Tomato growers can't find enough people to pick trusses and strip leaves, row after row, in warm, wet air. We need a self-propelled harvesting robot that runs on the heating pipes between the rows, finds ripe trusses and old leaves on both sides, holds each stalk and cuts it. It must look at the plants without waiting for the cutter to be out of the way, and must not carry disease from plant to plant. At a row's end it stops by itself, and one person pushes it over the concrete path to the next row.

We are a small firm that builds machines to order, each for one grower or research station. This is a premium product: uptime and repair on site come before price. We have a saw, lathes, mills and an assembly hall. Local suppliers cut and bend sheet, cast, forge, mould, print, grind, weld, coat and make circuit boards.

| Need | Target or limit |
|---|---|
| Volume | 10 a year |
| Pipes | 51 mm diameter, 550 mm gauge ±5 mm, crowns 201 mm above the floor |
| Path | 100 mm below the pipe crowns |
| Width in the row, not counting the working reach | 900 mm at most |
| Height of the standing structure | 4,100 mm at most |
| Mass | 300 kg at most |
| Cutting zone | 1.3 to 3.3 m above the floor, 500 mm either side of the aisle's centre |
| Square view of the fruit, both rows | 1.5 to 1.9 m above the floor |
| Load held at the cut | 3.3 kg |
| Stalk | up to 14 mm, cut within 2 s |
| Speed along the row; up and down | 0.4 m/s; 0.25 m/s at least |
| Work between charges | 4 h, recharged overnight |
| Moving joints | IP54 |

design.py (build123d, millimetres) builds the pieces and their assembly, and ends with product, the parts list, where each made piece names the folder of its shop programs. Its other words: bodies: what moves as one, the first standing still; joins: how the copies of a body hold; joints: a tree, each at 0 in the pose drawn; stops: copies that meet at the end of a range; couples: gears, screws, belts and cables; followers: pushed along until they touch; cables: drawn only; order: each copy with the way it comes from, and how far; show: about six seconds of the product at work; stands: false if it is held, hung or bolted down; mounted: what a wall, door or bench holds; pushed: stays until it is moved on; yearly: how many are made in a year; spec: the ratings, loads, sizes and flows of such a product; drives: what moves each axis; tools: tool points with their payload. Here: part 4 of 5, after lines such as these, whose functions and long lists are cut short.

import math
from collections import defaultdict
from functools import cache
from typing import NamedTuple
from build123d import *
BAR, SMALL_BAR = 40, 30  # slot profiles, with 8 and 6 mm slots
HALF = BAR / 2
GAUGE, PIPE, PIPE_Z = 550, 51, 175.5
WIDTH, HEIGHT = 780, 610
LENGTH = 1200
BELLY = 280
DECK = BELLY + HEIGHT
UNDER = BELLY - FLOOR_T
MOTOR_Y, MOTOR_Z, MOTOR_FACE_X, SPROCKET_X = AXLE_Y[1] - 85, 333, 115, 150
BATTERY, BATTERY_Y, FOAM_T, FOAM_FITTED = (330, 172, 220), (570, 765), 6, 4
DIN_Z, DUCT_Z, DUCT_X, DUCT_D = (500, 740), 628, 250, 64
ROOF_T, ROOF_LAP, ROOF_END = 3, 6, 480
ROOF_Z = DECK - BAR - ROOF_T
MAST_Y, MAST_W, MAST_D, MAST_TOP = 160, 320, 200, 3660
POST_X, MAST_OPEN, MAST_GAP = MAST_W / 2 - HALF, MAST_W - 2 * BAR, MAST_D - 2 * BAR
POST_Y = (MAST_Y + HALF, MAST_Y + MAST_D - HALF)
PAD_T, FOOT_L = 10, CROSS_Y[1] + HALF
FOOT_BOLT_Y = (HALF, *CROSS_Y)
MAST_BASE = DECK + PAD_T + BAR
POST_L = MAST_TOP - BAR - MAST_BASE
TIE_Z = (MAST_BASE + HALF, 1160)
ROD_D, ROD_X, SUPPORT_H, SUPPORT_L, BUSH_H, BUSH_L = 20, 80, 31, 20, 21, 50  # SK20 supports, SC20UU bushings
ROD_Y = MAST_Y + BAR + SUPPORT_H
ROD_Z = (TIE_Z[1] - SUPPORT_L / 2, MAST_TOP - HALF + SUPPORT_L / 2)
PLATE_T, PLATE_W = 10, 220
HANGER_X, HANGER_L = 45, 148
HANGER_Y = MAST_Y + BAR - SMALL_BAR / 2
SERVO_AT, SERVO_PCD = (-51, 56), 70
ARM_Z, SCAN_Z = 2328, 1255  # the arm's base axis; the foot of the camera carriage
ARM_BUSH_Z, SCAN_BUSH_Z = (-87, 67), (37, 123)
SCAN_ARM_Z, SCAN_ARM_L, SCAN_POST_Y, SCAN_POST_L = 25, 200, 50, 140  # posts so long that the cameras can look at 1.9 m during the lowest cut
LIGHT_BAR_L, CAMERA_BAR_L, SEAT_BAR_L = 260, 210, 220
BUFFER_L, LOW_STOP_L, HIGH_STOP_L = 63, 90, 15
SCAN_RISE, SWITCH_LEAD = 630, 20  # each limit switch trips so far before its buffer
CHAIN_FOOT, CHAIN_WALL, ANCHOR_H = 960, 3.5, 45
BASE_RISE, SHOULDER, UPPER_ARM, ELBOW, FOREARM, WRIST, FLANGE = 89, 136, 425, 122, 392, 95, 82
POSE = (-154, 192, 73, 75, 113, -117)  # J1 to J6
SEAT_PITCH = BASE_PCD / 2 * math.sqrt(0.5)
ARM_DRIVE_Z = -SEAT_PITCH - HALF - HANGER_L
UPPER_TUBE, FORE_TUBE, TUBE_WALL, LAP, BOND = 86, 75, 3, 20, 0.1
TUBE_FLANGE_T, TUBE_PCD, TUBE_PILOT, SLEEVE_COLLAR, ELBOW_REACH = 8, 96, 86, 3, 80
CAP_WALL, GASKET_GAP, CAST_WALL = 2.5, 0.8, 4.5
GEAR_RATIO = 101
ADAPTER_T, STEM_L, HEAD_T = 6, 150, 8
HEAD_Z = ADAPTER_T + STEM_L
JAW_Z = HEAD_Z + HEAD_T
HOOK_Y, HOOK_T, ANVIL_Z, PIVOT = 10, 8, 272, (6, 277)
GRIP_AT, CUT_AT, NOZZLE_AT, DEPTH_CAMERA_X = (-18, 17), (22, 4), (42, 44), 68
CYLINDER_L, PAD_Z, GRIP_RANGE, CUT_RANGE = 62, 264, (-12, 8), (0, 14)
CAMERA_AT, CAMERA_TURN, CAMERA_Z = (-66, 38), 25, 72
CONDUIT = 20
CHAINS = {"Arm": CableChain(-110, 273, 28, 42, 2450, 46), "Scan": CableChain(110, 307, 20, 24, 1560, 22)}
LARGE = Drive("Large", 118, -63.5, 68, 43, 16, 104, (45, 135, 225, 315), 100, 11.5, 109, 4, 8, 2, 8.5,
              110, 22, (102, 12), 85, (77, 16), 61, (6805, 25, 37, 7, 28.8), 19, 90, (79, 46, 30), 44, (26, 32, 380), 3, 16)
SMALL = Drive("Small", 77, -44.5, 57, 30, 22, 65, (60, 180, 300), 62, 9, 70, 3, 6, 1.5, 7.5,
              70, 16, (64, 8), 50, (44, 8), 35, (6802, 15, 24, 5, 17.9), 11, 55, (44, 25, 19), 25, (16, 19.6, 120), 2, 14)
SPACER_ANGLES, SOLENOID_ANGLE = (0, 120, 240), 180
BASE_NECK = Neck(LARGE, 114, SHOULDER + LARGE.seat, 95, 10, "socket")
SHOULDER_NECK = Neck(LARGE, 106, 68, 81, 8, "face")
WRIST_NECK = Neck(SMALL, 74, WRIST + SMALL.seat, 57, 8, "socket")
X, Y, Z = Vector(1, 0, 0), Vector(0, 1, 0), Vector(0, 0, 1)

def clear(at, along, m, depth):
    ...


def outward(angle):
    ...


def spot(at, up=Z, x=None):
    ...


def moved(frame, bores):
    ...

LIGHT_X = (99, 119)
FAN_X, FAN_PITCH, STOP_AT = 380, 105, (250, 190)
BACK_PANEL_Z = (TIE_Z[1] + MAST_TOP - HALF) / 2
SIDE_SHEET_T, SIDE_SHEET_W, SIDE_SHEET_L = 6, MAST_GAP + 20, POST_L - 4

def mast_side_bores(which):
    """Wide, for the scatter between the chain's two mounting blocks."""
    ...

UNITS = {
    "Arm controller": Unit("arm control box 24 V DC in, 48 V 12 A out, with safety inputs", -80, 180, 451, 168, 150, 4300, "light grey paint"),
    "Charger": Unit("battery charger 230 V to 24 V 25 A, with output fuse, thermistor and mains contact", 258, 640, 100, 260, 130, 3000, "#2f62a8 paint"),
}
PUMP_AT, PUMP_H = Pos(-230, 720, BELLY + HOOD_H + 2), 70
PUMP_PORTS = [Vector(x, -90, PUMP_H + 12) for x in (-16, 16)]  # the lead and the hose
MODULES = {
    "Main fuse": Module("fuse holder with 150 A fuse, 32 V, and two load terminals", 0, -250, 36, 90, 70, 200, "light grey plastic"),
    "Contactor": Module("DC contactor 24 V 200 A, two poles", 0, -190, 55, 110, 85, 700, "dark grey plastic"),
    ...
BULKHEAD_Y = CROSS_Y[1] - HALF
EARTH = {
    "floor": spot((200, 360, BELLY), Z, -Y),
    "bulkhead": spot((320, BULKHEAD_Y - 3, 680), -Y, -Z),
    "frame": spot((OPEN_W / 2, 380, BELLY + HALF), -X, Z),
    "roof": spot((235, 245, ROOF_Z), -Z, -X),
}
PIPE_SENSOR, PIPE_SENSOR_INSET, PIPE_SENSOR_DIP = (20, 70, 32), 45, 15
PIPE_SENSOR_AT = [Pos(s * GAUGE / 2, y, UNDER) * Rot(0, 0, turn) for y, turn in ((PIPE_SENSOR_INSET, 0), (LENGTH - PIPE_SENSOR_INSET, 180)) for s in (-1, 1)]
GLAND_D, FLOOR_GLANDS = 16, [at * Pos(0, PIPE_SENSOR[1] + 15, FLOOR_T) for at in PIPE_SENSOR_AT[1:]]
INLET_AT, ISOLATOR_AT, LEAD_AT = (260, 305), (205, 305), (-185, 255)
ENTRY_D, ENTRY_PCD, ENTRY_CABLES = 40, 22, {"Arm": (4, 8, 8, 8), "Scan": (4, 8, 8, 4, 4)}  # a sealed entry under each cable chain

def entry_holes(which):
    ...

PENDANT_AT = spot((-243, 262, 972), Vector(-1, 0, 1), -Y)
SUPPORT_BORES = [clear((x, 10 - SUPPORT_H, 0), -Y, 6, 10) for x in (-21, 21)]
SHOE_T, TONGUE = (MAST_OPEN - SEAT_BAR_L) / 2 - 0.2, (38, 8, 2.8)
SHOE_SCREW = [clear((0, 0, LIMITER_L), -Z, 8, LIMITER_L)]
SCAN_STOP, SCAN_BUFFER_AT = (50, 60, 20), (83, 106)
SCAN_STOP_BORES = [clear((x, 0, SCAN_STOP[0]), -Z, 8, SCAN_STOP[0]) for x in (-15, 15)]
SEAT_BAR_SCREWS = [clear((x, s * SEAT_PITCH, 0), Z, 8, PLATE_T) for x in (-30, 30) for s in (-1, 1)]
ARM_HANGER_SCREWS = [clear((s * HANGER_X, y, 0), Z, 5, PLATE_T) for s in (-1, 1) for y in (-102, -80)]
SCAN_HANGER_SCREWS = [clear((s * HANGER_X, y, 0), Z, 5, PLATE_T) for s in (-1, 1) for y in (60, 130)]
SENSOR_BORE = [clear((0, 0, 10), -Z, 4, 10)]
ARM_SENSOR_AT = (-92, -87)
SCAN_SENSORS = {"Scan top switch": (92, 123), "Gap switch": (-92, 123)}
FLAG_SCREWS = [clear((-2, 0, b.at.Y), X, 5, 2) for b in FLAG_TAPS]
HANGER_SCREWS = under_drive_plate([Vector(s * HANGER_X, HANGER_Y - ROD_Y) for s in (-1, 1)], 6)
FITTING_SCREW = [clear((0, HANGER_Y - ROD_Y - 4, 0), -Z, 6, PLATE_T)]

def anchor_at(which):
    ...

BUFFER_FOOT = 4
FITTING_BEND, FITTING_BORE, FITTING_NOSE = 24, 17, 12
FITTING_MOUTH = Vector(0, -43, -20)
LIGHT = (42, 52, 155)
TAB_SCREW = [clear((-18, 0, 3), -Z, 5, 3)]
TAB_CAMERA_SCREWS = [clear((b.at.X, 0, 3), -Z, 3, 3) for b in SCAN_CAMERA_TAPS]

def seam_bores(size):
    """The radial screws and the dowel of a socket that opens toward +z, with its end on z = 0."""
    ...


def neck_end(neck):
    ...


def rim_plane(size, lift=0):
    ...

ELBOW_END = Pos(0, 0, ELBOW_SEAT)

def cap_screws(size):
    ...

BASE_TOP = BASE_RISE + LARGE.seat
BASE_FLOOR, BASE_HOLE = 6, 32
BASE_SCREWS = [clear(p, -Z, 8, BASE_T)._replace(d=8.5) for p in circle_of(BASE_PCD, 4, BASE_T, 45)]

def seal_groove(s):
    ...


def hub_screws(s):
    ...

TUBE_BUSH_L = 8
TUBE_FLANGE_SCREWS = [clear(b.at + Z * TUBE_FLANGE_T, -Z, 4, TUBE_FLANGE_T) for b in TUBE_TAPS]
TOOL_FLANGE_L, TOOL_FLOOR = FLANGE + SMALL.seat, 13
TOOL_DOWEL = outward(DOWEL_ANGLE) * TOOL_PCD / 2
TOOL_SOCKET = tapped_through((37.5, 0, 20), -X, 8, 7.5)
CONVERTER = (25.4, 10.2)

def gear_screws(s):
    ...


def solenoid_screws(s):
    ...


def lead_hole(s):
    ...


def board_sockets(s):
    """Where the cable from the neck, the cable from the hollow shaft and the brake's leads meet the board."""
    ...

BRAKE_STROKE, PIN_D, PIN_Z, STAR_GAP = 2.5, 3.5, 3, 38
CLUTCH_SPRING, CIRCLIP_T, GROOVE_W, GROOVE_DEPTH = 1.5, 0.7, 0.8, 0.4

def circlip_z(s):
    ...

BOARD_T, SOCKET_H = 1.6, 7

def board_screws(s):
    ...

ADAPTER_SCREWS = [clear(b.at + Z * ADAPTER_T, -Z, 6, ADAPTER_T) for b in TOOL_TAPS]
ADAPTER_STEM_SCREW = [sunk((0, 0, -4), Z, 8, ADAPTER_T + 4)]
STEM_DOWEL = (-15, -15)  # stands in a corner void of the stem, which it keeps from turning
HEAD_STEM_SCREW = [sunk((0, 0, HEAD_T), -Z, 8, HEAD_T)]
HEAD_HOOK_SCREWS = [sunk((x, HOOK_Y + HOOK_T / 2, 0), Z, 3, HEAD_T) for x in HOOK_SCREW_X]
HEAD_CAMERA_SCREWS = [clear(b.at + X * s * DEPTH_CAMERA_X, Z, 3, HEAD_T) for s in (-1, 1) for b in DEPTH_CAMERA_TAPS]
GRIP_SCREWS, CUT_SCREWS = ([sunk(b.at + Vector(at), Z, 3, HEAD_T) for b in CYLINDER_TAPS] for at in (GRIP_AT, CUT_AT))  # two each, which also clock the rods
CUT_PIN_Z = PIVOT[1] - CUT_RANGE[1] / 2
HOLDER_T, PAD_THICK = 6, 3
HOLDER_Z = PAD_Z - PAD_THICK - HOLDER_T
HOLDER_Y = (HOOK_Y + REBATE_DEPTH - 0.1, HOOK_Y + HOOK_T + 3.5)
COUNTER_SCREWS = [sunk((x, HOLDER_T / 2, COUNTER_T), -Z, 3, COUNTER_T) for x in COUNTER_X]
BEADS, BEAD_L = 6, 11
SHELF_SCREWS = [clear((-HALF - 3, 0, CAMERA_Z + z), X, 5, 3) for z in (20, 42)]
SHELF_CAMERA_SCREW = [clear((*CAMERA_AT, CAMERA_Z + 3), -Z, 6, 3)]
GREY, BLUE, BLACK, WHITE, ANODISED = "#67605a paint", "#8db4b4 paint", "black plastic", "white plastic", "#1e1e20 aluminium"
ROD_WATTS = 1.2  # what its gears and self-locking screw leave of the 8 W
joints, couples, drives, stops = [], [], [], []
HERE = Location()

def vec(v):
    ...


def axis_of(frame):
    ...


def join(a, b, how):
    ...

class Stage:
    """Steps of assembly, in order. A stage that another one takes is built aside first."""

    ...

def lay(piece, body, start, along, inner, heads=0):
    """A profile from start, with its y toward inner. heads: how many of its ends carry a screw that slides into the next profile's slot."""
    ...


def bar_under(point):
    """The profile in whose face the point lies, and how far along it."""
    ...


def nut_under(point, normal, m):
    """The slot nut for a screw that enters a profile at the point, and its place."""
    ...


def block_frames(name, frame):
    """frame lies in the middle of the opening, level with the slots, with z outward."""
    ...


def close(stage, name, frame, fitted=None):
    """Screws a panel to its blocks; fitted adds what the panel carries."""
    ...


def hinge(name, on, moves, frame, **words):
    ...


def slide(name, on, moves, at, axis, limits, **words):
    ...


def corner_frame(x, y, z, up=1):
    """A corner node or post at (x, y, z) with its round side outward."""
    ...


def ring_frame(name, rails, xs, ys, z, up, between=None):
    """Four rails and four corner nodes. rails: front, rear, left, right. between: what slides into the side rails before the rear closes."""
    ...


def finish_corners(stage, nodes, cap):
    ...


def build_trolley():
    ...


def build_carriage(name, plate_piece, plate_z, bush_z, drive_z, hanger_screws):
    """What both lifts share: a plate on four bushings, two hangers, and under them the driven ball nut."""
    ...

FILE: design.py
def build_scan_carriage():
    stage = build_carriage("scan", "Scan carriage plate", SCAN_Z, SCAN_BUSH_Z, SCAN_Z, SCAN_HANGER_SCREWS)
    body, z, back = stage.body, SCAN_Z + SCAN_ARM_Z, HANGER_Y - SMALL_BAR / 2
    frame = Stage("camera frame", body)
    arms = [lay("Scan arm", body, (s * HANGER_X, back, z), -Y, Z, heads=1) for s in (-1, 1)]
    camera_z = z + SMALL_BAR + SCAN_POST_L
    bar = frame.take(lay("Camera bar", body, (-CAMERA_BAR_L / 2, SCAN_POST_Y, camera_z), X, Z))
    for s, arm in zip((-1, 1), arms):
        frame.take(lay("Scan post", body, (s * HANGER_X, SCAN_POST_Y, z + SMALL_BAR / 2), Z, Y, heads=2), X * s, 100)
    for arm in arms:
        frame.take(arm, Y, 130)
    light_y = back - SCAN_ARM_L - HALF
    front = frame.take(lay("Light bar", body, (LIGHT_BAR_L / 2, light_y, z), -X, -Y), -Y, 30)
    frame.screw("Cap", 35, front.frame, [b for b in front.bar.cross[:4] if b.m])
    for s in (-1, 1):
        at = spot((s * sum(LIGHT_X) / 2, light_y, z + HALF), Z, X * s)
        frame.unit([("Flood light", at, body), ("Flood light window", at, body)], Z, 100)
        eye, at = Stage(f"scan camera {s + 1}", body), spot((s * CAMERA_BAR_L / 2, SCAN_POST_Y, camera_z), Y, X * s)
        tab = at * Pos(0, 0, SMALL_BAR / 2)
        eye.put("Scan camera", at)
        eye.put("Camera tab", tab, Y, 20)
        eye.screw("Button", 8, tab, TAB_CAMERA_SCREWS)
        frame.take(eye, X * s, 60)
        frame.screw("Button", 10, tab, TAB_SCREW, nuts=True)
    frame.screw("Cap", 30, front.frame, [b for b in front.bar.cross[4:] if b.m])
    for s in (-1, 1):
        join(frame.put("End cap", spot((s * LIGHT_BAR_L / 2, light_y, z), X * s, Y), X * s, 20), front.copy, "press")
    at = stage.at * Pos(*SCAN_BUFFER_AT)
    stage.buffer = stage.drive.put("Buffer", at * Rot(180, 0, 0), Z, 30)
    stage.drive.screw("Cap", 12, at, [clear(Z * BUFFER_FOOT, -Z, 6, BUFFER_FOOT)], sunk_by=BUFFER_L)
    drive = stage.steps.pop()
    for name, where in SCAN_SENSORS.items():
        at = stage.face * Pos(*where, PLATE_T)
        stage.put(name, at, -Y, 50)
        stage.screw("Cap", 16, at, SENSOR_BORE)
    tie = stage.take(lay("Scan tie", body, (-CAMERA_BAR_L / 2, back - HALF, SCAN_Z + HANGER_L - HALF - 3), X, -Y), -Y, 30)
    stage.screw("Cap", 25, tie.frame, [b for b in tie.bar.cross if b.m], nuts=True, sunk_by=23)
    stage.take(frame, -Z, 220)
    stage.steps.append(drive)
    stage.screw("Button", 25, stage.at, HANGER_SCREWS)
    at = spot((ROD_X, MAST_Y + BAR, SCAN_Z), Z, Y)
    stage.put("Switch flag", at, -Z, 100)
    stage.screw("Button", 10, at, FLAG_SCREWS)
    return stage


def build_arm_carriage():
    stage = build_carriage("arm", "Arm carriage plate", ARM_Z, ARM_BUSH_Z, ARM_Z + ARM_DRIVE_Z, ARM_HANGER_SCREWS)
    stage.drive.put("Conduit fitting", stage.at * Pos(FITTING_SCREW[0].at - Z * PLATE_T), -Z, 50)
    stage.drive.screw("Button", 20, stage.at, FITTING_SCREW)
    stage.buffers = stage.unit([("Buffer", stage.at * Pos(b.at), stage.body) for b in HANGER_SCREWS], -Z, 60)
    stage.screw("Cap", 30, stage.at * Pos(0, 0, -BUFFER_FOOT), HANGER_SCREWS, sunk_by=BUFFER_L)
    for s in (-1, 1):
        stage.take(lay("Seat bar", stage.body, (-SEAT_BAR_L / 2, MAST_Y + HALF, ARM_Z + s * SEAT_PITCH), X, Y), -Y, 50)
    stage.screw("Button", 20, stage.face, SEAT_BAR_SCREWS, nuts=True)
    for s in (-1, 1):
        shoes = [spot((s * SEAT_BAR_L / 2, POST_Y[0], ARM_Z + z), X * s, Z) for z in (-SEAT_PITCH, SEAT_PITCH)]
        for pair in zip(*[stage.unit([(piece, at, stage.body) for at in shoes], X * s, 20) for piece in ("Slide shoe", "Shoe sleeve")]):
            join(*pair, "press")
        stage.screw("Button", 20, HERE, [b for at in shoes for b in moved(at, SHOE_SCREW)], sunk_by=SHOE_T)
    at = stage.face * Pos(*ARM_SENSOR_AT, PLATE_T)
    stage.put("Arm limit switch", at, -Y, 50)
    stage.screw("Cap", 16, at, SENSOR_BORE)
    return stage


def build_mast(stage):
    top_z, mid_y = MAST_TOP - HALF, MAST_Y + MAST_D / 2
    gap = round(ARM_Z + ARM_DRIVE_Z - PLATE_T - BUFFER_L - SCAN_Z - HANGER_L, 2)
    rise = ROD_Z[1] - SUPPORT_L - HIGH_STOP_L - ARM_Z - ARM_BUSH_Z[1] - BUSH_L / 2
    drop = ROD_Z[0] + SUPPORT_L + LOW_STOP_L - SCAN_Z - SCAN_BUSH_Z[0] + BUSH_L / 2
    for s in (-1, 1):
        stage.unit([("Mast pad", Pos(s * POST_X, y, DECK), "trolley") for y in FOOT_BOLT_Y], Z, 20)
        foot = lay("Mast foot", "trolley", (s * POST_X, 0, MAST_BASE - HALF), Y, Z)  # takes its posts aside: their screws are tightened from below
        for y, travel in (((POST_Y[0], 1), -1), ((POST_Y[1], -1), 1)):
            at = Plane(corner_frame(s * POST_X, y, 0))
            post = lay("Mast post A" if abs(at.x_dir.X) > 0.9 else "Mast post B", "trolley", (s * POST_X, y[0], MAST_BASE), Z, at.y_dir, heads=1)
            foot.take(post, Y * travel, 220)
        stage.take(foot, Z, 60)
        stage.screw("Cap", 40, foot.frame, [b._replace(depth=b.depth + PAD_T) for b in foot.bar.cross if b.m], nuts=True)
        for end, way in ((0, -Y), (FOOT_L, Y)):  # both sawn ends are capped
            join(stage.put("End cap", spot((s * POST_X, end, MAST_BASE - HALF), way, X), way, 20), foot.copy, "press")

    def tie(piece, y, z, heads):
        return lay(piece, "trolley", (-MAST_OPEN / 2, y, z), X, Y if y < mid_y else -Y, heads)

    def drop_in(piece, frames, nuts=()):
        for copy, at in zip(stage.unit([(piece, at, "trolley") for at in frames] + [(*nut, "trolley") for nut in nuts], Z, POST_L), frames):
            join(copy, bar_under(at.position)[0].copy, "clamp")

    def supports(aside, z):
        for s in (-1, 1):
            at = Pos(s * ROD_X, ROD_Y, z)
            yield aside.put("Rod support", at, Y, 30)
            aside.screw("Cap", 20, at, SUPPORT_BORES, nuts=True)

    front_panel, back_panel = spot((0, POST_Y[0], sum(TIE_Z) / 2), -Y, X), spot((0, POST_Y[1], BACK_PANEL_Z), Y, -X)
    for y in POST_Y:
        stage.take(tie("Mast tie", y, TIE_Z[0], 2), Z, POST_L + 20)
    drop_in("Panel block", list(block_frames("Mast front panel", front_panel)))
    seat = Stage("spindle foot", "trolley")
    front = seat.take(tie("Front mast tie", POST_Y[0], TIE_Z[1], 2))
    front.take(lay("Spindle beam", "trolley", (0, MAST_Y + BAR, TIE_Z[1]), Y, -Z, heads=1), X, 200)
    rear = seat.take(tie("Rear mast tie", POST_Y[1], TIE_Z[1], 2), Y, 30)
    seat.screw("Cap", 35, rear.frame, rear.bar.cross[1:], sunk_by=HALF)
    clamps = list(supports(seat, TIE_Z[1]))
    at = Pos(98, POST_Y[0], TIE_Z[1] + HALF)
    seat.put("Scan limit switch", at, Z, 20)
    seat.screw("Cap", 20, at, SENSOR_BORE, nuts=True)
    stage.take(seat, Z, POST_L)
    stop_at = spot((MAST_OPEN / 2, POST_Y[1], SCAN_Z + BUFFER_L + SCAN_RISE + SCAN_STOP[1] / 2), -X, Z)
    drop_in("Panel block", list(block_frames("Mast back panel", back_panel)), [nut_under(b.at + b.along * b.depth, -b.along, b.m) for b in moved(stop_at, SCAN_STOP_BORES)])
    magnets = [(-1, ARM_Z + ARM_SENSOR_AT[1] + end) for end in (SWITCH_LEAD - gap, rise - SWITCH_LEAD)] + [(1, SCAN_Z + SCAN_SENSORS["Scan top switch"][1] + SCAN_RISE - SWITCH_LEAD)]
    drop_in("Slot magnet", [spot((s * MAST_OPEN / 2, POST_Y[0], z), -X * s, Z) for s, z in magnets])

    rods = stage.unit([("Guide rod", Pos(s * ROD_X, ROD_Y, ROD_Z[0]), "trolley") for s in (-1, 1)], Z, POST_L)
    stage.put("Spindle seat", Pos(0, ROD_Y, TIE_Z[1] + HALF), Z, POST_L)
    stage.put("Spindle", Pos(0, ROD_Y, 0), Z, POST_L)
    stage.put("Flange nut M10", spot((0, ROD_Y, TIE_Z[1] - HALF + 13), -Z), -Z, 30)
    lower = stage.unit([("Lower stop", Pos(s * ROD_X, ROD_Y, ROD_Z[0] + SUPPORT_L), "trolley") for s in (-1, 1)], Z, POST_L)
    scan = stage.take(build_scan_carriage(), Z, POST_L)
    stop = stage.put("Scan stop", stop_at, Y, 70)
    stage.screw("Cap", 60, stop_at, SCAN_STOP_BORES)
    arm = stage.take(build_arm_carriage(), Z, POST_L)
    upper = stage.unit([("Upper stop", Pos(s * ROD_X, ROD_Y, ROD_Z[1] - SUPPORT_L - HIGH_STOP_L), "trolley") for s in (-1, 1)], Z, 80)
    for which, chain in CHAINS.items():
        s = math.copysign(1, chain.x)
        side, at = Stage(f"{which.lower()} chain", "trolley"), spot((s * (POST_X - SIDE_SHEET_T / 2), mid_y, MAST_BASE), X * s, Y * s)
        sheet = side.put(f"{which} chain cover", at)
        for turn in (0, 180):
            edge = at * Pos(0, 0, SIDE_SHEET_T / 2) * Rot(0, turn, 0) * Pos(SIDE_SHEET_W / 2, 0, -SIDE_SHEET_T / 2)
            strip = side.put("Keeper strip", edge, Plane(edge).x_dir, 15)
            join(strip, sheet, "clamp")
            join(strip, bar_under((edge * Pos(-10, BAR, SIDE_SHEET_T / 2)).position)[0].copy, "clamp")
        side.put(f"{which} cable chain", Pos(chain.x, chain.y, 0), -X * s, 30)
        side.screw("Button", 16, at, mast_side_bores(which))
        stage.take(side, Z, POST_L + 20)

    rails = [tie(piece, y, top_z, 0) for piece, y in zip(("Front mast tie", "Rear mast tie"), POST_Y)] + [lay("Mast side tie", "trolley", (s * POST_X, MAST_Y + BAR, top_z), Y, -X * s) for s in (-1, 1)]
    beam = lay("Spindle beam", "trolley", (0, MAST_Y + BAR, top_z), Y, Z, heads=1)
    head = ring_frame("mast head", rails, (-POST_X, POST_X), POST_Y, top_z, 1)
    head.screw("Cap", 35, rails[1].frame, rails[1].bar.cross[1:], sunk_by=HALF)
    rails[0].take(beam, X, 200)
    clamps += supports(head, top_z)
    stage.take(head, Z, 80)
    finish_corners(stage, head.nodes, "Round corner cap")
    stage.put("Flange nut M10", Pos(0, ROD_Y, MAST_TOP - 13), Z, 30)
    for rod, *others in zip(rods, clamps[:2], clamps[2:], lower, upper):
        for other, how in zip(others, ("clamp", "clamp", "press", "press")):
            join(other, rod, how)
    close(stage, "Mast front panel", front_panel)
    close(stage, "Mast back panel", back_panel)

    # The two lifts share their rods. The arm lift's lower end is the scan carriage, wherever that stands: the gap switch halts both 100 before the buffers meet.
    slide("arm lift", "trolley", arm.body, (0, ROD_Y, ARM_Z), Z, (-gap, rise))
    slide("scan lift", "trolley", scan.body, (0, ROD_Y, SCAN_Z), Z, (drop, SCAN_RISE))
    stops.extend([{"joint": "arm lift", "at": rise, "between": [arm.bushings[2], upper[0]]}, {"joint": "arm lift", "at": -gap, "between": [arm.buffers[0], scan.hangers[0].copy]},
                  {"joint": "scan lift", "at": drop, "between": [scan.bushings[0], lower[0]]}, {"joint": "scan lift", "at": SCAN_RISE, "between": [scan.buffer, stop]}])


# The arm's frames, from the base out. Each housing's z is its joint's axis.
SEAT = spot((0, MAST_Y, ARM_Z), -Y, X)
J1 = SEAT * Pos(0, 0, BASE_RISE) * Rot(0, 0, POSE[0])
J2 = J1 * Pos(SHOULDER, 0, 0) * Rot(0, 90, 0) * Rot(0, 0, POSE[1])
J3 = J2 * Pos(UPPER_ARM, 0, 0) * Rot(0, 0, 180)
BEND = J3 * Pos(0, 0, -ELBOW) * Rot(0, 0, POSE[2])
J4 = BEND * Pos(FOREARM, 0, 0) * Rot(0, 180, 0)
J5 = J4 * Rot(0, 0, POSE[3]) * Pos(0, 0, -WRIST) * Rot(0, -90, 0)
J6 = J5 * Rot(0, 0, POSE[4]) * Pos(0, 0, -WRIST) * Rot(0, -90, 0)
FACE = J6 * Rot(0, 0, POSE[5]) * Pos(0, 0, -FLANGE)
TOOL = FACE * Rot(180, 0, 0)


def build_joint(name, piece, s, frame, body, socket, other, carried):
    """A joint in its housing on 'body', with its hub in the socket of the link 'other'. carried: the housing is on the link that moves."""
    n, up, rotor_body, star_body = s.name, axis_of(frame), f"{name} rotor", f"{name} star"
    out, lift = socket * Pos(0, 0, -s.seat), lambda z: frame * Pos(0, 0, z)
    core = Stage(f"{name} drive", body)
    can = core.put(f"{n} motor can", frame)
    core.put(f"{n} bearing spring", lift(s.gear_back + s.bearing[3]), -up, 20)
    upper = core.bearing(s.bearing[0], lift(s.gear_back), body, rotor_body, -up, 20)
    stator = core.put(f"{n} stator", lift(s.stator_z), up, 40)
    shaft = core.put(f"{n} rotor shaft", frame, -up, 70, rotor_body)
    rotor = core.put(f"{n} rotor", lift(s.stator_z), up, 50, rotor_body)
    bush = core.put(f"{n} tube bush", lift(s.shaft_top - TUBE_BUSH_L), up, 20, rotor_body)
    wave = core.put(f"{n} wave generator", frame, -up, 30, rotor_body)
    flexspline, spline = core.unit([(f"{n} flexspline", frame, body), (f"{n} circular spline", out, other)], -up, 40)

    hub = Stage(f"{name} hub", other)
    hub.copy = hub.put(f"{n} hub", out)
    hub.put(f"{n} output seal", out * Pos(0, 0, sum(seal_groove(s)) / 2), up, 20)
    lower = hub.bearing(s.bearing[0], out * Pos(0, 0, s.web), other, rotor_body, up, 20)
    tube = hub.put(f"{n} cable tube", out * Pos(0, 0, s.tube_z), up, 30)

    brake = Stage(f"{name} brake", body)
    join(brake.put(f"{n} brake plate", lift(s.can_top)), brake.put(f"{n} lead bush", lift(s.plate_top) * Pos(lead_hole(s)), up, 10), "press")
    solenoid = brake.unit([(f"{n} brake solenoid", lift(s.plate_top), body), (f"{n} brake pin", lift(s.plate_top), f"{name} brake pin")], up, 15)
    brake.screw("Cap", 4, lift(s.plate_top), solenoid_screws(s))

    clutch = Stage(f"{name} clutch", rotor_body)
    sleeve = clutch.put(f"{n} brake hub", frame)
    star = clutch.put(f"{n} brake star", lift(s.star_z), -up, 15, star_body)
    spring = clutch.put(f"{n} clutch spring", lift(s.star_z - CLUTCH_SPRING), -up, 15)
    for clip in (spring, clutch.put(f"{n} circlip", lift(circlip_z(s)), -up, 10)):
        join(clip, sleeve, "clamp")

    stage = Stage(name, body)
    stage.housing = stage.put(piece, frame)
    stage.take(core, -up, 110)
    stage.screw("Cap", s.gear_l + s.m + (9 if s is LARGE else 6), frame, gear_screws(s))
    stage.take(hub, -up, 120)
    stage.screw("Cap", 20 if s is LARGE else 16, out, hub_screws(s), other)
    ring = stage.put(f"{n} seam ring", out, -up, 25, other)
    stage.take(brake, up, 60)
    stage.unit([(f"{n} spacer", lift(s.plate_top) * Rot(0, 0, a) * Pos(s.spacer_pcd / 2, 0), body) for a in SPACER_ANGLES], up, 60)
    stage.take(clutch, up, 60)
    motor_ring = stage.put(f"{n} motor encoder", frame, up, 60, rotor_body)
    output_ring = stage.put(f"{n} output encoder", out * Pos(0, 0, s.board_z - 5), up, 50, other)
    stage.put(f"{n} driver board", lift(s.board_z), up, 40)
    stage.screw("Button", 6, lift(s.board_z), board_screws(s))
    cap = Stage(f"{name} cap", body)
    join(cap.put(f"{n} cap", frame), cap.put(f"{n} gasket", frame * rim_plane(s, GASKET_GAP - 1).location, -up, 20), "glue")
    stage.take(cap, up, 50)
    stage.screw("Cap", 10, frame, cap_screws(s))
    # The wave generator and the brake's hub also get retaining compound, which carries their torque at the loosest fit; the seam ring is trapped by the next link
    for a, b in ((upper[1], shaft), (lower[0], hub.copy), (lower[1], shaft), (wave, shaft), (sleeve, shaft), (bush, shaft), (ring, hub.copy)):
        join(a, b, "press")
    for a, b in ((stator, can), (rotor, shaft), (motor_ring, shaft), (tube, hub.copy), (output_ring, tube)):
        join(a, b, "glue")

    k = int(name[1]) - 1
    limits = [20 - POSE[k], 340 - POSE[k]] if k == 2 else [-360 - (POSE[k] + 180) % 360 + 180, 360 - (POSE[k] + 180) % 360 + 180]
    hinge(name, *((other, body) if carried else (body, other)), frame, range=limits)
    hinge(rotor_body, body, rotor_body, frame)
    hinge(f"{name} clutch", rotor_body, star_body, frame, holds_by=[spring, star])
    couples.append({"follows": rotor_body, "drive": name, "ratio": -GEAR_RATIO if carried else GEAR_RATIO, "between": [wave, flexspline if carried else spline], "unit": True})
    drives.append({"joint": name, "by": [stator, rotor], "rated": 108 if s is LARGE else 14, "peak": 150 if s is LARGE else 28, "speed": 180, "brake": True})
    # The current holds the pin out, and the solenoid's own spring pushes it in between the star's teeth
    slide(f"{name} brake", body, f"{name} brake pin", (lift(s.plate_top + PIN_Z) * Pos(-s.star / 2, 0)).position, Plane(frame).x_dir, (0, BRAKE_STROKE), holds_by=solenoid)
    stops.extend({"joint": f"{name} brake", "at": end, "between": solenoid} for end in (0, BRAKE_STROKE))
    return stage


def close_seam(stage, s, socket, body, holder):
    """The dowel, the radial screws, and the band over them."""
    *screws, dowel = seam_bores(s)
    at = socket * spot(dowel.at - X * 0.2, -X)
    join(stage.put("Seam dowel", at, -axis_of(at), 12, body), holder, "press")
    stage.screw("Sunk", 10 if s is LARGE else 8, socket, screws, body)
    join(stage.put(f"{s.name} band", socket * Pos(0, 0, -s.band_l), body=body, in_place="opened"), holder, "press")  # stretched over the joint


def build_arm(stage):
    base = stage.put("Arm base", SEAT, -Y, 40, "arm carriage")
    stage.screw("Cap", 18, SEAT, BASE_SCREWS, "arm carriage", nuts=True)
    join(stage.put("Base grommet", SEAT * Pos(0, 0, BASE_FLOOR), -Y, 15, "arm carriage"), base, "press")
    socket = SEAT * Pos(0, 0, BASE_TOP)
    shoulder, neck = Stage("shoulder", "shoulder"), J1 * neck_end(BASE_NECK)
    first = shoulder.take(build_joint("j1", "Base housing", LARGE, J1, "shoulder", socket, "arm carriage", True))
    shoulder.take(build_joint("j2", "Shoulder housing", LARGE, J2, "upper arm", neck, "shoulder", True), axis_of(neck), 30)
    close_seam(shoulder, LARGE, neck, "shoulder", first.housing)
    stage.take(shoulder, -Y, 40)
    close_seam(stage, LARGE, socket, "arm carriage", base)

    at = J2 * neck_end(SHOULDER_NECK)
    flange = stage.put("Tube flange", at, axis_of(at), 30, "upper arm")
    stage.screw("Cap", 16, at, TUBE_FLANGE_SCREWS, "upper arm")
    tube = stage.put("Upper arm tube", at * Pos(0, 0, TUBE_FLANGE_T), axis_of(at), 40, "upper arm")
    socket = BEND * ELBOW_END
    third = stage.take(build_joint("j3", "Elbow housing", LARGE, J3, "upper arm", socket, "forearm", False), axis_of(at), 40)
    join(flange, tube, "glue")  # the tubes are bonded with epoxy in a jig that keeps the axes parallel
    join(third.housing, tube, "glue")
    elbow = stage.put("Forearm elbow", BEND, -axis_of(socket), 30, "forearm")
    close_seam(stage, LARGE, socket, "forearm", elbow)

    at = J4 * neck_end(WRIST_NECK)
    tube = stage.put("Forearm tube", at * Pos(0, 0, SLEEVE_COLLAR), -axis_of(at), 40, "forearm")
    join(elbow, tube, "glue")
    join(stage.put("Tube sleeve", at, -axis_of(at), 40, "forearm"), tube, "glue")
    links = ("forearm", "wrist 1", "wrist 2", "tool")
    sockets = (at, J5 * neck_end(WRIST_NECK), J6 * neck_end(WRIST_NECK), FACE * Pos(0, 0, TOOL_FLANGE_L))
    for k, frame in enumerate((J4, J5, J6)):
        wrist = stage.take(build_joint(f"j{k + 4}", "Wrist housing", SMALL, frame, links[k], sockets[k + 1], links[k + 1], False), -axis_of(sockets[k]), 25)
        close_seam(stage, SMALL, sockets[k], links[k], wrist.housing)
    end = Stage("tool flange", "tool")
    flange = end.put("Tool flange", FACE)
    join(end.put("Tool converter", FACE * Pos(0, 0, TOOL_FLOOR), axis_of(FACE), 30), flange, "glue")
    stage.take(end, axis_of(TOOL), 25)
    close_seam(stage, SMALL, sockets[3], "tool", flange)
    at = FACE * spot(TOOL_SOCKET.at, X)
    stage.put("Tool socket", at, axis_of(at), 15, "tool")
    join(stage.put("Tool dowel", FACE * Pos(TOOL_DOWEL - Z * ADAPTER_T), axis_of(TOOL), 15, "tool"), flange, "press")
    for piece, frame, x, angle, body, on in TIES:
        join(stage.put(piece, frame * spot(X * x, X, beside(angle)), body=body, in_place="tied"), on, "tie")


def beside(angle):
    """Across a tube that runs along x."""
    return Z * math.cos(math.radians(angle)) + Y * math.sin(math.radians(angle))


TIES = (("Upper arm tie", J2, 232, -15, "upper arm", "Upper arm tube-1"), ("Forearm tie", BEND, 92, 50, "forearm", "Forearm tube-1"), ("Forearm tie", BEND, 280, 10, "forearm", "Forearm tube-1"))

def build_tool(stage):
    down, side = axis_of(TOOL), Plane(TOOL).y_dir
    stem = Stage("tool stem", "tool")
    stem.take(lay("Tool stem", "tool", (TOOL * Pos(0, 0, ADAPTER_T)).position, down, side))
    adapter = stem.put("Tool adapter", TOOL, -down, 20)
    join(stem.put("Stem dowel", TOOL * Pos(*STEM_DOWEL), -down, 15), adapter, "press")
    stem.screw("Sunk", 25, TOOL, ADAPTER_STEM_SCREW)
    stage.take(stem, down, 20)
    stage.screw("Button", 12, TOOL, ADAPTER_SCREWS, "tool")
    eye = Stage("wrist camera", "tool")
    eye.put("Camera shelf", TOOL)
    eye.put("Wrist camera", TOOL * Pos(*CAMERA_AT, CAMERA_Z) * Rot(0, 0, CAMERA_TURN), -down, 20)
    eye.screw("Button", 10, TOOL, SHELF_CAMERA_SCREW)
    stage.take(eye, -Plane(TOOL).x_dir, 40)
    stage.screw("Button", 12, TOOL, SHELF_SCREWS, "tool", nuts=True)

    head, at = Stage("tool head", "tool"), TOOL * Pos(0, 0, HEAD_Z)
    under = lambda p, z=JAW_Z: TOOL * Pos(*p, z)
    join(head.put("Head plate", at), head.put("Stem dowel", at * Pos(*STEM_DOWEL, -6), down, 15), "press")
    head.put("Hook", TOOL * spot((0, HOOK_Y + HOOK_T, 0), -Y, X), down, 20)
    head.screw("Sunk", 16, at, HEAD_HOOK_SCREWS)
    gripper, jaw, counter = Stage("gripper", "grip"), TOOL * Pos(0, 0, HOLDER_Z), TOOL * spot((0, HOLDER_Y[0], HOLDER_Z), -Y, X)
    grip = gripper.unit([("Grip cylinder", under(GRIP_AT), "tool"), ("Grip rod", under(GRIP_AT), "grip")])
    holder = gripper.put("Pad holder", jaw, down, 15)
    gripper.put("Counter blade", counter, -side, 15)
    gripper.screw("Sunk", 8, counter, COUNTER_SCREWS)
    join(gripper.put("Pad", jaw * Pos(0, 0, HOLDER_T), down, 15), holder, "glue")
    head.take(gripper, -Plane(TOOL).x_dir, 40)
    head.screw("Sunk", 16, at, GRIP_SCREWS)
    cut = head.unit([("Cut cylinder", under(CUT_AT), "tool"), ("Cut rod", under(CUT_AT), "cut")], down, 20)
    head.screw("Sunk", 16, at, CUT_SCREWS)
    head.unit([("Depth camera", under((s * DEPTH_CAMERA_X, 0)), "tool") for s in (-1, 1)], down, 130)
    head.screw("Button", 12, at, HEAD_CAMERA_SCREWS)
    head.put("Spray valve", under(NOZZLE_AT, HEAD_Z), -down, 20)
    head.unit([("Jointed hose", under(NOZZLE_AT), "tool"), ("Nozzle", under(NOZZLE_AT, JAW_Z + BEADS * BEAD_L), "tool")], down, 140)
    stage.take(head, down, 80)
    stage.screw("Sunk", 25, at, HEAD_STEM_SCREW, "tool")
    pivot, pin = TOOL * spot((PIVOT[0], HOOK_Y, PIVOT[1]), -Y, X), TOOL * spot((CUT_AT[0], CUT_AT[1] - 3, CUT_PIN_Z), Y)
    stage.put("Blade", pivot * Pos(0, 0, 0.05), down, 30, "blade")
    stage.put("Shoulder screw", pivot, -side, 40, "tool")
    join(stage.put("Blade pin", pin, -side, 30, "cut"), cut[1], "press")
    for name, where, limits, by, newtons in (("grip", GRIP_AT, GRIP_RANGE, grip, 100), ("cut", CUT_AT, CUT_RANGE, cut, 150)):
        slide(name, "tool", name, under(where).position, down, limits)
        drives.append({"joint": name, "by": by, "rated": newtons, "peak": newtons, "speed": 1000 * ROD_WATTS / newtons})
        stops.extend({"joint": name, "at": end, "between": by} for end in limits)
    hinge("blade", "tool", "blade", pivot)


robot, order = Stage("robot", "trolley"), []
robot.put("Pipe rail", HERE, body="rail")
robot.take(build_trolley(), Z, 150)
build_mast(robot)
build_arm(robot)
build_tool(robot)
order += robot.written(order)


# ---------------------------------------------------------------- cables

# Supply rails
#   230 V, 16 A   white lead -> inlet -> mains breaker -> charger; only while charging
#   earth         inlet -> the terminal block's earth bar -> floor plate, bulkhead, frame and roof; 2.5 mm2
#   24 V, 150 A   two 12 V batteries -> main fuse -> isolator -> terminal block; 35 mm2. All loads together take 91 A rated and 147 A at their peaks
#   24 V, 25 A    charger -> the main fuse's second terminal, on the batteries' side of the isolator: switched off, the robot charges and is dead
#   24 V drives   terminal block -> contactor (200 A) -> travel driver (30 A) and lift driver (2 x 40 A); 25 mm2
#   24 V, 10 A    terminal block -> control supply -> logic controller, vision computer, safety relay, fans, lights, sensors
#   24 V, 27 A    terminal block -> arm controller
#   48 V, 12 A    arm controller -> arm chain -> a power pair and a bus pair from board to board -> tool converter -> tool socket (24 V, 0.6 A)
# What drives or reads what
#   travel motor, brake, encoder        travel driver, by one cable under the hood
#   lift servos, brakes, encoders       lift driver, by one cable in each chain
#   joint motors and brake solenoids    each joint's own board, by plugs under the cap; its two encoders are read on the board
#   arm controller                      logic controller, by a bus cable, which also brings the vision computer's targets
#   grip and cut cylinders              tool socket: 24 V and the bus
#   spray pump and valve, flood lights  logic controller
#   pipe sensors, charger's contact     logic controller, which stops the travel when a leading sensor loses its pipe, and bars it while the mains lead is in
#   limit, gap and tilt sensors         logic controller, which stops the lifts at them and lets them only creep on
#   stereo, scan, wrist, depth cameras  vision computer, by the chains and the conduit
#   both stop buttons                   safety relay, which drops the contactor and stops the arm controller; all brakes are sprung

cables = []
RED, DARK, ORANGE, PALE, GREEN, HOSE_BLUE = "red rubber", "black rubber", "#d9731a rubber", "#e6e0d2 rubber", "#8fbf2a rubber", "#9cc7e0 rubber"


def on(body, frame, *points):
    return [(body, (frame * Pos(Vector(p))).position) for p in points]


def fixed(*points):
    return on("trolley", HERE, *points)


def cable(d, finish, corners, radius=None):
    """Runs from corner to corner, each a body and a point, and rounds them to the radius as far as the legs allow."""
    legs = [b[1] - a[1] for a, b in zip(corners, corners[1:])]
    ways = [leg.normalized() for leg in legs]
    wants = [0, *((radius or 4 * d) * math.tan(math.radians(a.get_angle(b)) / 2) for a, b in zip(ways, ways[1:])), 0]
    room = [min(1, leg.length / (a + b + 1e-9)) for leg, a, b in zip(legs, wants, wants[1:])]
    through = [(*corners[0], ways[0])]
    for k, (body, at) in enumerate(corners[1:-1], 1):
        back = wants[k] * min(room[k - 1], room[k])
        through += [(body, at - ways[k - 1] * back, ways[k - 1]), (body, at + ways[k] * back, ways[k])]
    through.append((*corners[-1], ways[-1]))
    kept = [a for a, b in zip(through, through[1:]) if (a[1] - b[1]).length > 1] + through[-1:]
    cables.append({"d": d, "finish": finish, "through": [[body, [round(c, 1) for c in at], vec(way)] for body, at, way in kept]})


def terminal(name, dx=0, dy=0, dz=0):
    """From a device on the mounting rails out to the duct between the two rows."""
    m = MODULES[name]
    x, y = m.x + dx, BULKHEAD_Y - 23 + dy
    return fixed((x, y, DIN_Z[m.row] + m.h / 2 * (-1 if m.row else 1)), (x, y, DUCT_Z + dz))


def plug(name, k, z, dy=0):
    """From one of a box's three sockets up to z."""
    u = UNITS[name]
    return fixed(*[(u.x + k * u.w / 4, u.y + u.d / 2 - 25 + dy, h) for h in (BELLY + u.h, z)])


def rearward(side, dx, dz, low):
    """From the duct through the bulkhead, and down in front of the hood."""
    x = side * DUCT_X + dx
    return fixed((x, BULKHEAD_Y + 30, DUCT_Z + dz), (x, BULKHEAD_Y + 30, low))


def through_roof(which, k):
    """Up through one hole of a cable entry."""
    chain, hole = CHAINS[which], entry_holes(which)[k].at
    return fixed(*[(chain.x + hole.X, chain.y + hole.Y, z) for z in (ROOF_Z - 55, DECK)])


def up_chain(which, layer, lane):
    chain = CHAINS[which]
    return fixed(*[(chain.x + layer, chain.y + lane, z) for z in (CHAIN_FOOT - 25, chain.top)])


def to_entry(name, dx, dz, which, k):
    """From a device forward out of the duct, and up through the roof."""
    out = terminal(name, dx, -24, dz)
    x = out[0][1].X
    return out + fixed((x, 322, DUCT_Z + dz), (x, 322, 730)) + through_roof(which, k)


def from_lug(where, straight):
    return on("trolley", EARTH[where], (19, 0, 3), (19 + straight, 0, 3))


def wire_trolley():
    post_z, (near, far) = BELLY + BATTERY[2] + 8, (y + 55 for y in BATTERY_Y)
    isolator = lambda dx, z: fixed((ISOLATOR_AT[0] + dx, ISOLATOR_AT[1], z), (ISOLATOR_AT[0] + dx, ISOLATOR_AT[1], DECK - BAR - 30))
    cable(11, RED, fixed((130, near + 9, post_z), (130, near + 70, post_z + 14), (-130, far - 70, post_z + 14), (-130, far - 9, post_z)))
    cable(11, RED, terminal("Main fuse", -8) + rearward(-1, -8, 0, post_z) + fixed((-DUCT_X - 8, near, post_z), (-139, near, post_z)))
    cable(11, DARK, terminal("Terminal block", 50) + rearward(1, 0, 0, post_z) + fixed((DUCT_X, far, post_z), (139, far, post_z)))
    cable(11, RED, terminal("Main fuse", 12, -14, -18) + fixed((-170, 330, DUCT_Z - 18), (150, 330, DUCT_Z - 18)) + isolator(-6, DUCT_Z - 18))
    cable(11, RED, terminal("Terminal block", 5, 0, 20) + isolator(6, DUCT_Z + 20))
    cable(9, DARK, terminal("Terminal block", 25, 0, 12) + fixed((225, 280, DUCT_Z + 12)) + plug("Arm controller", 1, DUCT_Z - 60)[::-1])
    cable(14, DARK, terminal("Terminal block", -45) + terminal("Contactor", -18)[::-1])
    cable(8, DARK, terminal("Contactor", 0, -24, -8) + terminal("Travel driver", -20, -24, -8)[::-1])
    cable(12, DARK, terminal("Contactor", 15, -12, 8) + terminal("Lift driver", -45, -12, 8)[::-1])
    cable(6, DARK, terminal("Terminal block", -30, 8, 18) + terminal("Control supply", 15, 8, 18)[::-1])
    for k, (a, b) in enumerate((("Control supply", "Logic controller"), ("Control supply", "Vision computer"), ("Control supply", "Safety relay"), ("Safety relay", "Contactor"),
                                ("Logic controller", "Tilt sensor"), ("Logic controller", "Travel driver"), ("Logic controller", "Lift driver"), ("Logic controller", "Vision computer"))):
        cable(4, "grey rubber", terminal(a, 2 * k - 7, 12 - 3 * k, 26 - 6 * k) + terminal(b, 7 - 2 * k, 12 - 3 * k, 26 - 6 * k)[::-1])
    motor_x = MOTOR_FACE_X - 195
    cable(9, ORANGE, terminal("Travel driver", 20, -30, -14) + fixed((14 - DUCT_X, BULKHEAD_Y - 53, DUCT_Z - 14)) + rearward(-1, 14, -14, 480)
          + fixed((14 - DUCT_X, MOTOR_Y, 480), (motor_x, MOTOR_Y, 480), (motor_x, MOTOR_Y, MOTOR_Z + 52)))
    cable(8, PALE, fixed((*INLET_AT, ROOF_Z + ROOF_T), (*INLET_AT, DUCT_Z + 24)) + terminal("Mains breaker", 9, -14, 24)[::-1])
    cable(8, PALE, terminal("Mains breaker", -9, -34, 12) + fixed((DUCT_X + 16, 400, DUCT_Z + 12)) + rearward(1, 16, 12, 470) + plug("Charger", 1, 470)[::-1])
    cable(3.5, GREEN, terminal("Mains breaker", -15, 8, 48) + terminal("Terminal block", 57, 8, 48)[::-1])
    cable(3.5, GREEN, from_lug("floor", 16) + fixed((200, 325, DUCT_Z + 34)) + terminal("Terminal block", -5, -12, 34)[::-1])
    cable(3.5, GREEN, from_lug("bulkhead", 16) + terminal("Terminal block", 57, -4, 17)[::-1])
    cable(3.5, GREEN, from_lug("frame", 40) + fixed((330, 380, DUCT_Z + 30)) + terminal("Terminal block", 45, -14, 30)[::-1])
    cable(3.5, GREEN, from_lug("roof", 34) + fixed((182, 245, DUCT_Z + 42)) + terminal("Terminal block", -18, -12, 42)[::-1])
    cable(7, RED, terminal("Main fuse", 2, 8, -32) + fixed((DUCT_X - 60, 385, DUCT_Z - 32), (DUCT_X - 12, 385, DUCT_Z - 10)) + rearward(1, -12, -10, 470) + plug("Charger", -1, 470, -5)[::-1])
    cable(7, DARK, terminal("Terminal block", 36, 0, 10) + rearward(1, -14, 10, 484) + plug("Charger", -1, 484, 5)[::-1])
    cable(4, "grey rubber", terminal("Logic controller", 30, -32, -18) + fixed((DUCT_X + 4, 365, DUCT_Z - 18)) + rearward(1, 4, -18, 455) + plug("Charger", 0, 455)[::-1])
    cable(4, "yellow rubber", terminal("Safety relay", 0, -30) + fixed((-50, 300, DUCT_Z)) + plug("Arm controller", 0, DUCT_Z - 70, 7)[::-1])
    cable(4, "grey rubber", terminal("Logic controller", -25, -24, 30) + fixed((-185, 300, DUCT_Z + 30)) + plug("Arm controller", -1, DUCT_Z - 70, 7)[::-1])
    stop_z = BELLY + HEIGHT / 2 + STOP_AT[1]
    cable(5, "yellow rubber", terminal("Safety relay", -6, -36, 16) + fixed((-DUCT_X - 4, BULKHEAD_Y - 59, DUCT_Z + 16)) + rearward(-1, -4, 16, 560)[:1]
          + fixed((-335, 520, 560), (-335, 1100, 560), (-STOP_AT[0], 1100, stop_z), (-STOP_AT[0], LENGTH - 44, stop_z)))
    for s in (-1, 1):
        cable(3, DARK, terminal("Control supply", -16, -30 + 4 * s, 4 * s) + fixed((s * 365, BULKHEAD_Y - 53 + 4 * s, DUCT_Z + 4 * s), (s * 365, LENGTH / 2 - FAN_X + 60, DUCT_Z + 4 * s)))
    (w, length, h), z = PIPE_SENSOR, UNDER - PIPE_SENSOR[2] / 2
    for sensor, gland, dx in zip(PIPE_SENSOR_AT[1:], FLOOR_GLANDS, (36, 42, 48)):
        (x, y, _), out = gland.position, terminal("Logic controller", dx, -26, -24)
        side = math.copysign(1, x)
        way = fixed((x, 320, DUCT_Z - 24), (x, y, 450)) if y < BULKHEAD_Y else fixed((side * (DUCT_X + 16), 371, DUCT_Z - 16)) + rearward(side, side * 16, -16, 440) + fixed((x, y, 440))
        cable(4, DARK, out + way + on("trolley", sensor, (0, length + 15, -h / 2), (0, length, -h / 2)), 14)
    behind = PIPE_SENSOR_INSET + length - 12
    sag = [((GAUGE - w) / 2, behind, z), (170, behind, z + 2), (170, 40, z + 8), (70, 36, z - 12)]
    cable(13, DARK, fixed(*sag, *[(-u, v, w) for u, v, w in sag[::-1]]), 60)
    lead, hose = (on("trolley", PUMP_AT, port, port + Z * rise) for port, rise in zip(PUMP_PORTS, (50, 288)))
    cable(4, DARK, terminal("Logic controller", -40, -22, 12) + fixed((12 - DUCT_X, 375, DUCT_Z + 12), (12 - DUCT_X, 500, DUCT_Z + 12), (12 - DUCT_X, 560, lead[1][1].Z)) + lead[::-1])
    arm, z = CHAINS["Arm"], hose[1][1].Z
    cable(6, HOSE_BLUE, hose + fixed((-90, 520, z), (-90, arm.y - 6, z)) + fixed((arm.x + 5.5, arm.y - 6, CHAIN_FOOT - 10), (arm.x + 5.5, arm.y - 6, arm.top)))
    # Two metres of the pendant's lead lie coiled on the roof
    coil = [Vector(-255, 330, ROOF_Z + 9 + 1.75 * k) + outward(45 * (2 * k + 1)) * 108 for k in range(16)]
    cable(7, DARK, plug("Arm controller", -1, 700) + fixed((*LEAD_AT, 760), (*LEAD_AT, ROOF_Z + 5), (*LEAD_AT, ROOF_Z + 32), *coil) + on("trolley", PENDANT_AT, (-120, 0, -127), (-120, 0, 0)), 76)
    cable(4, DARK, to_entry("Vision computer", -80, 0, "Scan", 3) + fixed((60, 240, DECK + 14), (60, HALF + 17, DECK + 14)))
    cable(4, DARK, to_entry("Logic controller", 58, 22, "Scan", 4) + fixed((114, 260, DECK + 40), (114, 260, TIE_Z[1] + 25), (110, POST_Y[0] + 8, TIE_Z[1] + 25)))
    cable(8, DARK, plug("Arm controller", 0, 700, -5) + through_roof("Arm", 3) + up_chain("Arm", -5, -12))
    for which, dx, lanes in (("Arm", -20, ((5.5, 6), (-5, 12), (-5, 0))), ("Scan", 50, ((4, 0), (-2, 4.2), (-2, -4.2)))):
        for k, (finish, name, shift, dz) in enumerate((("grey rubber", "Logic controller", dx / 2, 0), (DARK, "Vision computer", dx / 2 - 60, 4.2), (ORANGE, "Lift driver", dx, -4.2))):
            cable(ENTRY_CABLES[which][k], finish, to_entry(name, shift, dz, which, k) + up_chain(which, *lanes[k]))
    x, y = INLET_AT
    cable(9, PALE, fixed((x, y, DECK + 62), (x, y, DECK + 112), (x + 30, 170, DECK + 100), (x + 25, -25, DECK + 20), (318, -60, 450), (385, -300, 110), (430, -620, 4.5), (450, -900, 4.5)), 110)


def wire_carriage(which, drive_z, loop_top, reach):
    """The loop of the cable chain, and the servo's lead from its end."""
    chain, body, at = CHAINS[which], f"{which.lower()} carriage", Pos(0, ROD_Y, drive_z)
    rise, (x, y, _), (u, v) = loop_top - drive_z, anchor_at(which), SERVO_AT
    cable(chain.link, BLACK, fixed((chain.x, chain.y, chain.top)) + on(body, at, (chain.x, y, rise), (reach, y, rise), (x, y, 130), (x, y, ANCHOR_H)), abs(chain.x - reach) / 2)
    to_plug = [(x, y, 94), (u + 36, v - 20, 94), (u + 36, v + 6, 94)] if which == "Arm" else [(x, y - 4, 94), (u + 42, v + 16, 94)]
    cable(8, ORANGE, on(body, at, (x, to_plug[0][1], ANCHOR_H), *to_plug))
    return body, at, x, y


def wire_lifts():
    body, at, x, y = wire_carriage("Scan", SCAN_Z, 1670, CHAINS["Scan"].end_x)
    for s in (-1, 1):
        z, light_y = SCAN_ARM_Z + SMALL_BAR + SCAN_POST_L, HANGER_Y - SMALL_BAR / 2 - SCAN_ARM_L - HALF + LIGHT[1] / 2
        inward = lambda z: [(16 + 3 * s, 130, z), (16 + 3 * s, 265, z), (x + 3 * s, ROD_Y + y - 6, z - 10), (x + 3 * s, ROD_Y + y - 6, ANCHOR_H)]
        cable(4, PALE, on(body, Pos(0, 0, SCAN_Z), (s * 109, light_y, 150), (s * 109, 0, 150), (s * 50, 5, 160), (s * 12, 10, 80), *inward(76)))
        cable(4, "#5d8a62 rubber", on(body, Pos(0, 0, SCAN_Z), (s * 130, SCAN_POST_Y + 15, z), (s * 130, 95, z), (s * 25, 100, 90), *inward(90)))
    for s, (u, v) in zip((1, -1), SCAN_SENSORS.values()):
        cable(3, DARK, on(body, Pos(0, 0, SCAN_Z), (u, 195, v - 8), (u, 195, 83), (u, 160, 83), (16 + 3 * s, 160, 83), (16 + 3 * s, 255, 83), (x + 3 * s, ROD_Y + y, 66), (x + 3 * s, ROD_Y + y, ANCHOR_H)))
    body, at, x, y = wire_carriage("Arm", ARM_Z + ARM_DRIVE_Z, 2900, 70)
    front, z = HANGER_Y - ROD_Y, ARM_SENSOR_AT[1] - ARM_DRIVE_Z
    cable(3, DARK, on(body, at, (ARM_SENSOR_AT[0] + 16, front + 10, z), (-65, front + 10, z), (-65, front + 10, 70), (-65, 18, 70), (x, y - 14, 70), (x, y - 14, ANCHOR_H)))
    # The camera cable, the spray hose and the valve's lead go side by side round the fitting's bend, into the conduit.
    u, v, z = FITTING_SCREW[0].at + FITTING_MOUTH - Z * PLATE_T
    for d, finish, wide, dz, dy in ((8, DARK, 0, 4.2, 0), (6, HOSE_BLUE, -2, -4.5, -9), (3, DARK, 4.5, -3.5, 7)):
        bend = v + FITTING_BEND + wide
        cable(d, finish, on(body, at, (u - wide, v - FITTING_NOSE, z + dz), (u - wide, bend, z + dz), (68, bend, z + dz), (64, 0, z + dz), (66, y + dy, z + dz), (66, y + dy, 70), (x + 6, y + dy, 115)), FITTING_BEND + wide)


def through_shaft(s, frame, body, other):
    """From the board's socket over the middle, and down the hollow shaft to the hub's end."""
    socket, top = board_sockets(s)[1], s.board_z + BOARD_T + SOCKET_H
    rise = top + socket.length / 2 * (0.9 if s is LARGE else 1)
    return on(body, frame, socket + Z * top, socket + Z * rise, Z * rise) + on(other, frame, Z * s.seat)


def through_neck(s, frame, body):
    """From the board's socket over its edge, and down beside the motor to the neck's axis."""
    socket, top, edge = board_sockets(s)[0], s.board_z + BOARD_T + SOCKET_H, outward(-15) * (s.can / 2 + (4.5 if s is LARGE else 3))
    rise = top + min((socket - edge).length / 2, 16)
    return on(body, frame, socket + Z * top, socket + Z * rise, edge + Z * rise, edge)


def over_edge(s, frame, body, start, angle, socket, d):
    """From under the board round its edge, and down into a socket on top."""
    low, top, edge = s.plate_top + s.spacer / 2, s.board_z + BOARD_T + SOCKET_H, outward(angle) * (s.can / 2 + 3.5)
    return on(body, frame, *start, edge + Z * low, edge + Z * (top + 4 * d), socket + Z * (top + 4 * d), socket + Z * top)


def wire_arm():
    joint = [(LARGE, J1, "shoulder", "arm carriage"), (LARGE, J2, "upper arm", "shoulder"), (LARGE, J3, "upper arm", "forearm"),
             (SMALL, J4, "forearm", "wrist 1"), (SMALL, J5, "wrist 1", "wrist 2"), (SMALL, J6, "wrist 2", "tool")]
    shafts, necks = [through_shaft(*j) for j in joint], [through_neck(*j[:3]) for j in joint]
    cable(5, DARK, shafts[0] + on("arm carriage", Pos(0, 0, ARM_Z), (0, MAST_Y + 20, 0), (18, ROD_Y - 12, 0), (30, CHAINS["Arm"].y - 12, 0), (CHAINS["Arm"].end_x, CHAINS["Arm"].y - 12, ARM_DRIVE_Z + ANCHOR_H)))
    cable(5, DARK, necks[0] + shafts[1][::-1])
    cable(5, DARK, necks[1] + necks[2][::-1])
    cable(3.5, DARK, shafts[2][:-1] + on("forearm", BEND, (0, 0, 0)) + necks[3][::-1])
    cable(3.5, DARK, shafts[3] + necks[4][::-1])
    cable(3.5, DARK, shafts[4] + necks[5][::-1])
    cable(3.5, DARK, shafts[5][:-1] + on("tool", FACE, Z * (TOOL_FLOOR + CONVERTER[1])))
    cable(3, DARK, on("tool", FACE, Vector(CONVERTER[0] / 2, 0, TOOL_SOCKET.at.Z), TOOL_SOCKET.at - X * 8))
    for s, frame, body, _ in joint:
        d, hole = 2 if s is LARGE else 1.3, lead_hole(s)
        for k, finish in enumerate((RED, DARK, PALE), -1):
            core = hole + outward(150) * d * k
            cable(d, finish, over_edge(s, frame, body, [core + Z * (s.stator_z + s.stator[2]), core + Z * (s.plate_top + s.spacer / 2)], 88 + 3 * k, core, d))
        cable(1.2, RED, over_edge(s, frame, body, [Vector(-s.star / 2 - 11.5, -5, s.plate_top + 6)], SOLENOID_ANGLE + 24, board_sockets(s)[2], 1.2))

    def tied(k, *offsets):
        piece, frame, x, angle, body, _ = TIES[k]
        away = ((UPPER_TUBE if k == 0 else FORE_TUBE) + CONDUIT) / 2 + 1
        return on(body, frame, *[X * (x + dx) + beside(angle) * away for dx in offsets])

    # The conduit hangs in a bight of 660 across J1 and J2, whose ends are never more than 570 apart, and the wrist's lead in a loop of 700.
    # They lie against the housings after half a turn either way; there the controller's own limits take the joints back the other way
    mouth = Vector(0, ROD_Y, ARM_Z + ARM_DRIVE_Z - PLATE_T) + FITTING_SCREW[0].at + FITTING_MOUTH - Y * FITTING_NOSE
    bight = on("arm carriage", Pos(mouth), (0, 0, 0), (0, -70, 0), (5, -130, -150), (-45, -265, -120)) + on("upper arm", J2, (120, -65, 45))
    cable(CONDUIT, "#55565a rubber", bight + tied(0, -35, 35) + on("upper arm", J2, (330, 5, 66), (380, 80, 45), (480, 78, -5))
          + on("forearm", BEND, (-5, 80, 62), (35, 62, 44)) + tied(1, -22, 30) + on("forearm", BEND, (190, 22, 54)) + tied(2, -30, 25), 75)
    hub = on("tool", TOOL, (-20, -45, 40), (0, -32, 80))
    cable(9, DARK, tied(2, 25) + on("wrist 2", J6, (65, 75, 45)) + on("tool", TOOL, (-85, -85, -10), (-85, -130, 150), (-5, -150, 150), (-10, -110, 5), (-30, -55, 5)) + hub, 45)
    tool = lambda *points: on("tool", TOOL, *points)
    camera = TOOL * Pos(*CAMERA_AT, CAMERA_Z) * Rot(0, 0, CAMERA_TURN)
    cable(4, DARK, hub[1:] + tool((0, -32, 125), (-50, -40, 125), (-60, -40, 40)) + on("tool", camera, (0, -50, -30), (0, -30, -30)), 25)
    for s in (-1, 1):
        cable(4, DARK, hub[1:] + tool((0, -32, 110), (s * 45, -75, 120), (s * DEPTH_CAMERA_X, -75, JAW_Z + 12), (s * DEPTH_CAMERA_X, -45, JAW_Z + 12)), 30)
    cable(12, "#8d8a84 rubber", tool((*NOZZLE_AT, HEAD_Z - 54), (*NOZZLE_AT, 35), (42, -45, 35)) + hub[:1], 40)
    socket = (TOOL.inverse() * FACE * Pos(TOOL_SOCKET.at + X * 8)).position
    for k, (x, y) in enumerate((CUT_AT, GRIP_AT), 1):
        cable(3, DARK, tool(socket, socket + X * 30, (85 - 12 * k, -8 * k, 60), (45, -36, 140), (x, -36, JAW_Z + 20), (x, y - 8, JAW_Z + 20)), 25)
    coil = Vector(*NOZZLE_AT, HEAD_Z - 13) + X * 14
    cable(3, DARK, hub[:1] + tool((55, -50, 30), (80, 0, 70), coil + X * 25, coil), 25)


wire_trolley()
wire_lifts()
wire_arm()

show = [
    {"move": {"travel": -400, "scan lift": 300}, "seconds": 1.2},
    {"move": {"arm lift": 450, "j1": 62, "j2": 15, "j3": 29, "j4": 124, "j5": 86, "j6": -55, "grip": -12}, "seconds": 1.6},
    {"move": {"grip": 5}, "seconds": 0.5},
    {"move": {"cut": CUT_RANGE[1]}, "seconds": 0.5},
    {"move": {"cut": 0, "arm lift": 0, "scan lift": 0, "j1": 0, "j2": 0, "j3": 0, "j4": 0, "j5": 0, "j6": 0}, "seconds": 1.6},
    {"move": {"travel": 400, "grip": 0}, "seconds": 1.2},
]

spray = {"of": "water", "bar": 2, "bore": 2, **{end: vec((TOOL * Pos(*NOZZLE_AT, z)).position) for end, z in (("in", HEAD_Z - 50), ("out", JAW_Z + BEADS * BEAD_L + 20))}}  # from the valve to the nozzle


def depth(body):
    """How many joints lie between the rail and a body."""
    return next((1 + depth(j["on"]) for j in joints if j["moves"] == body), 0)
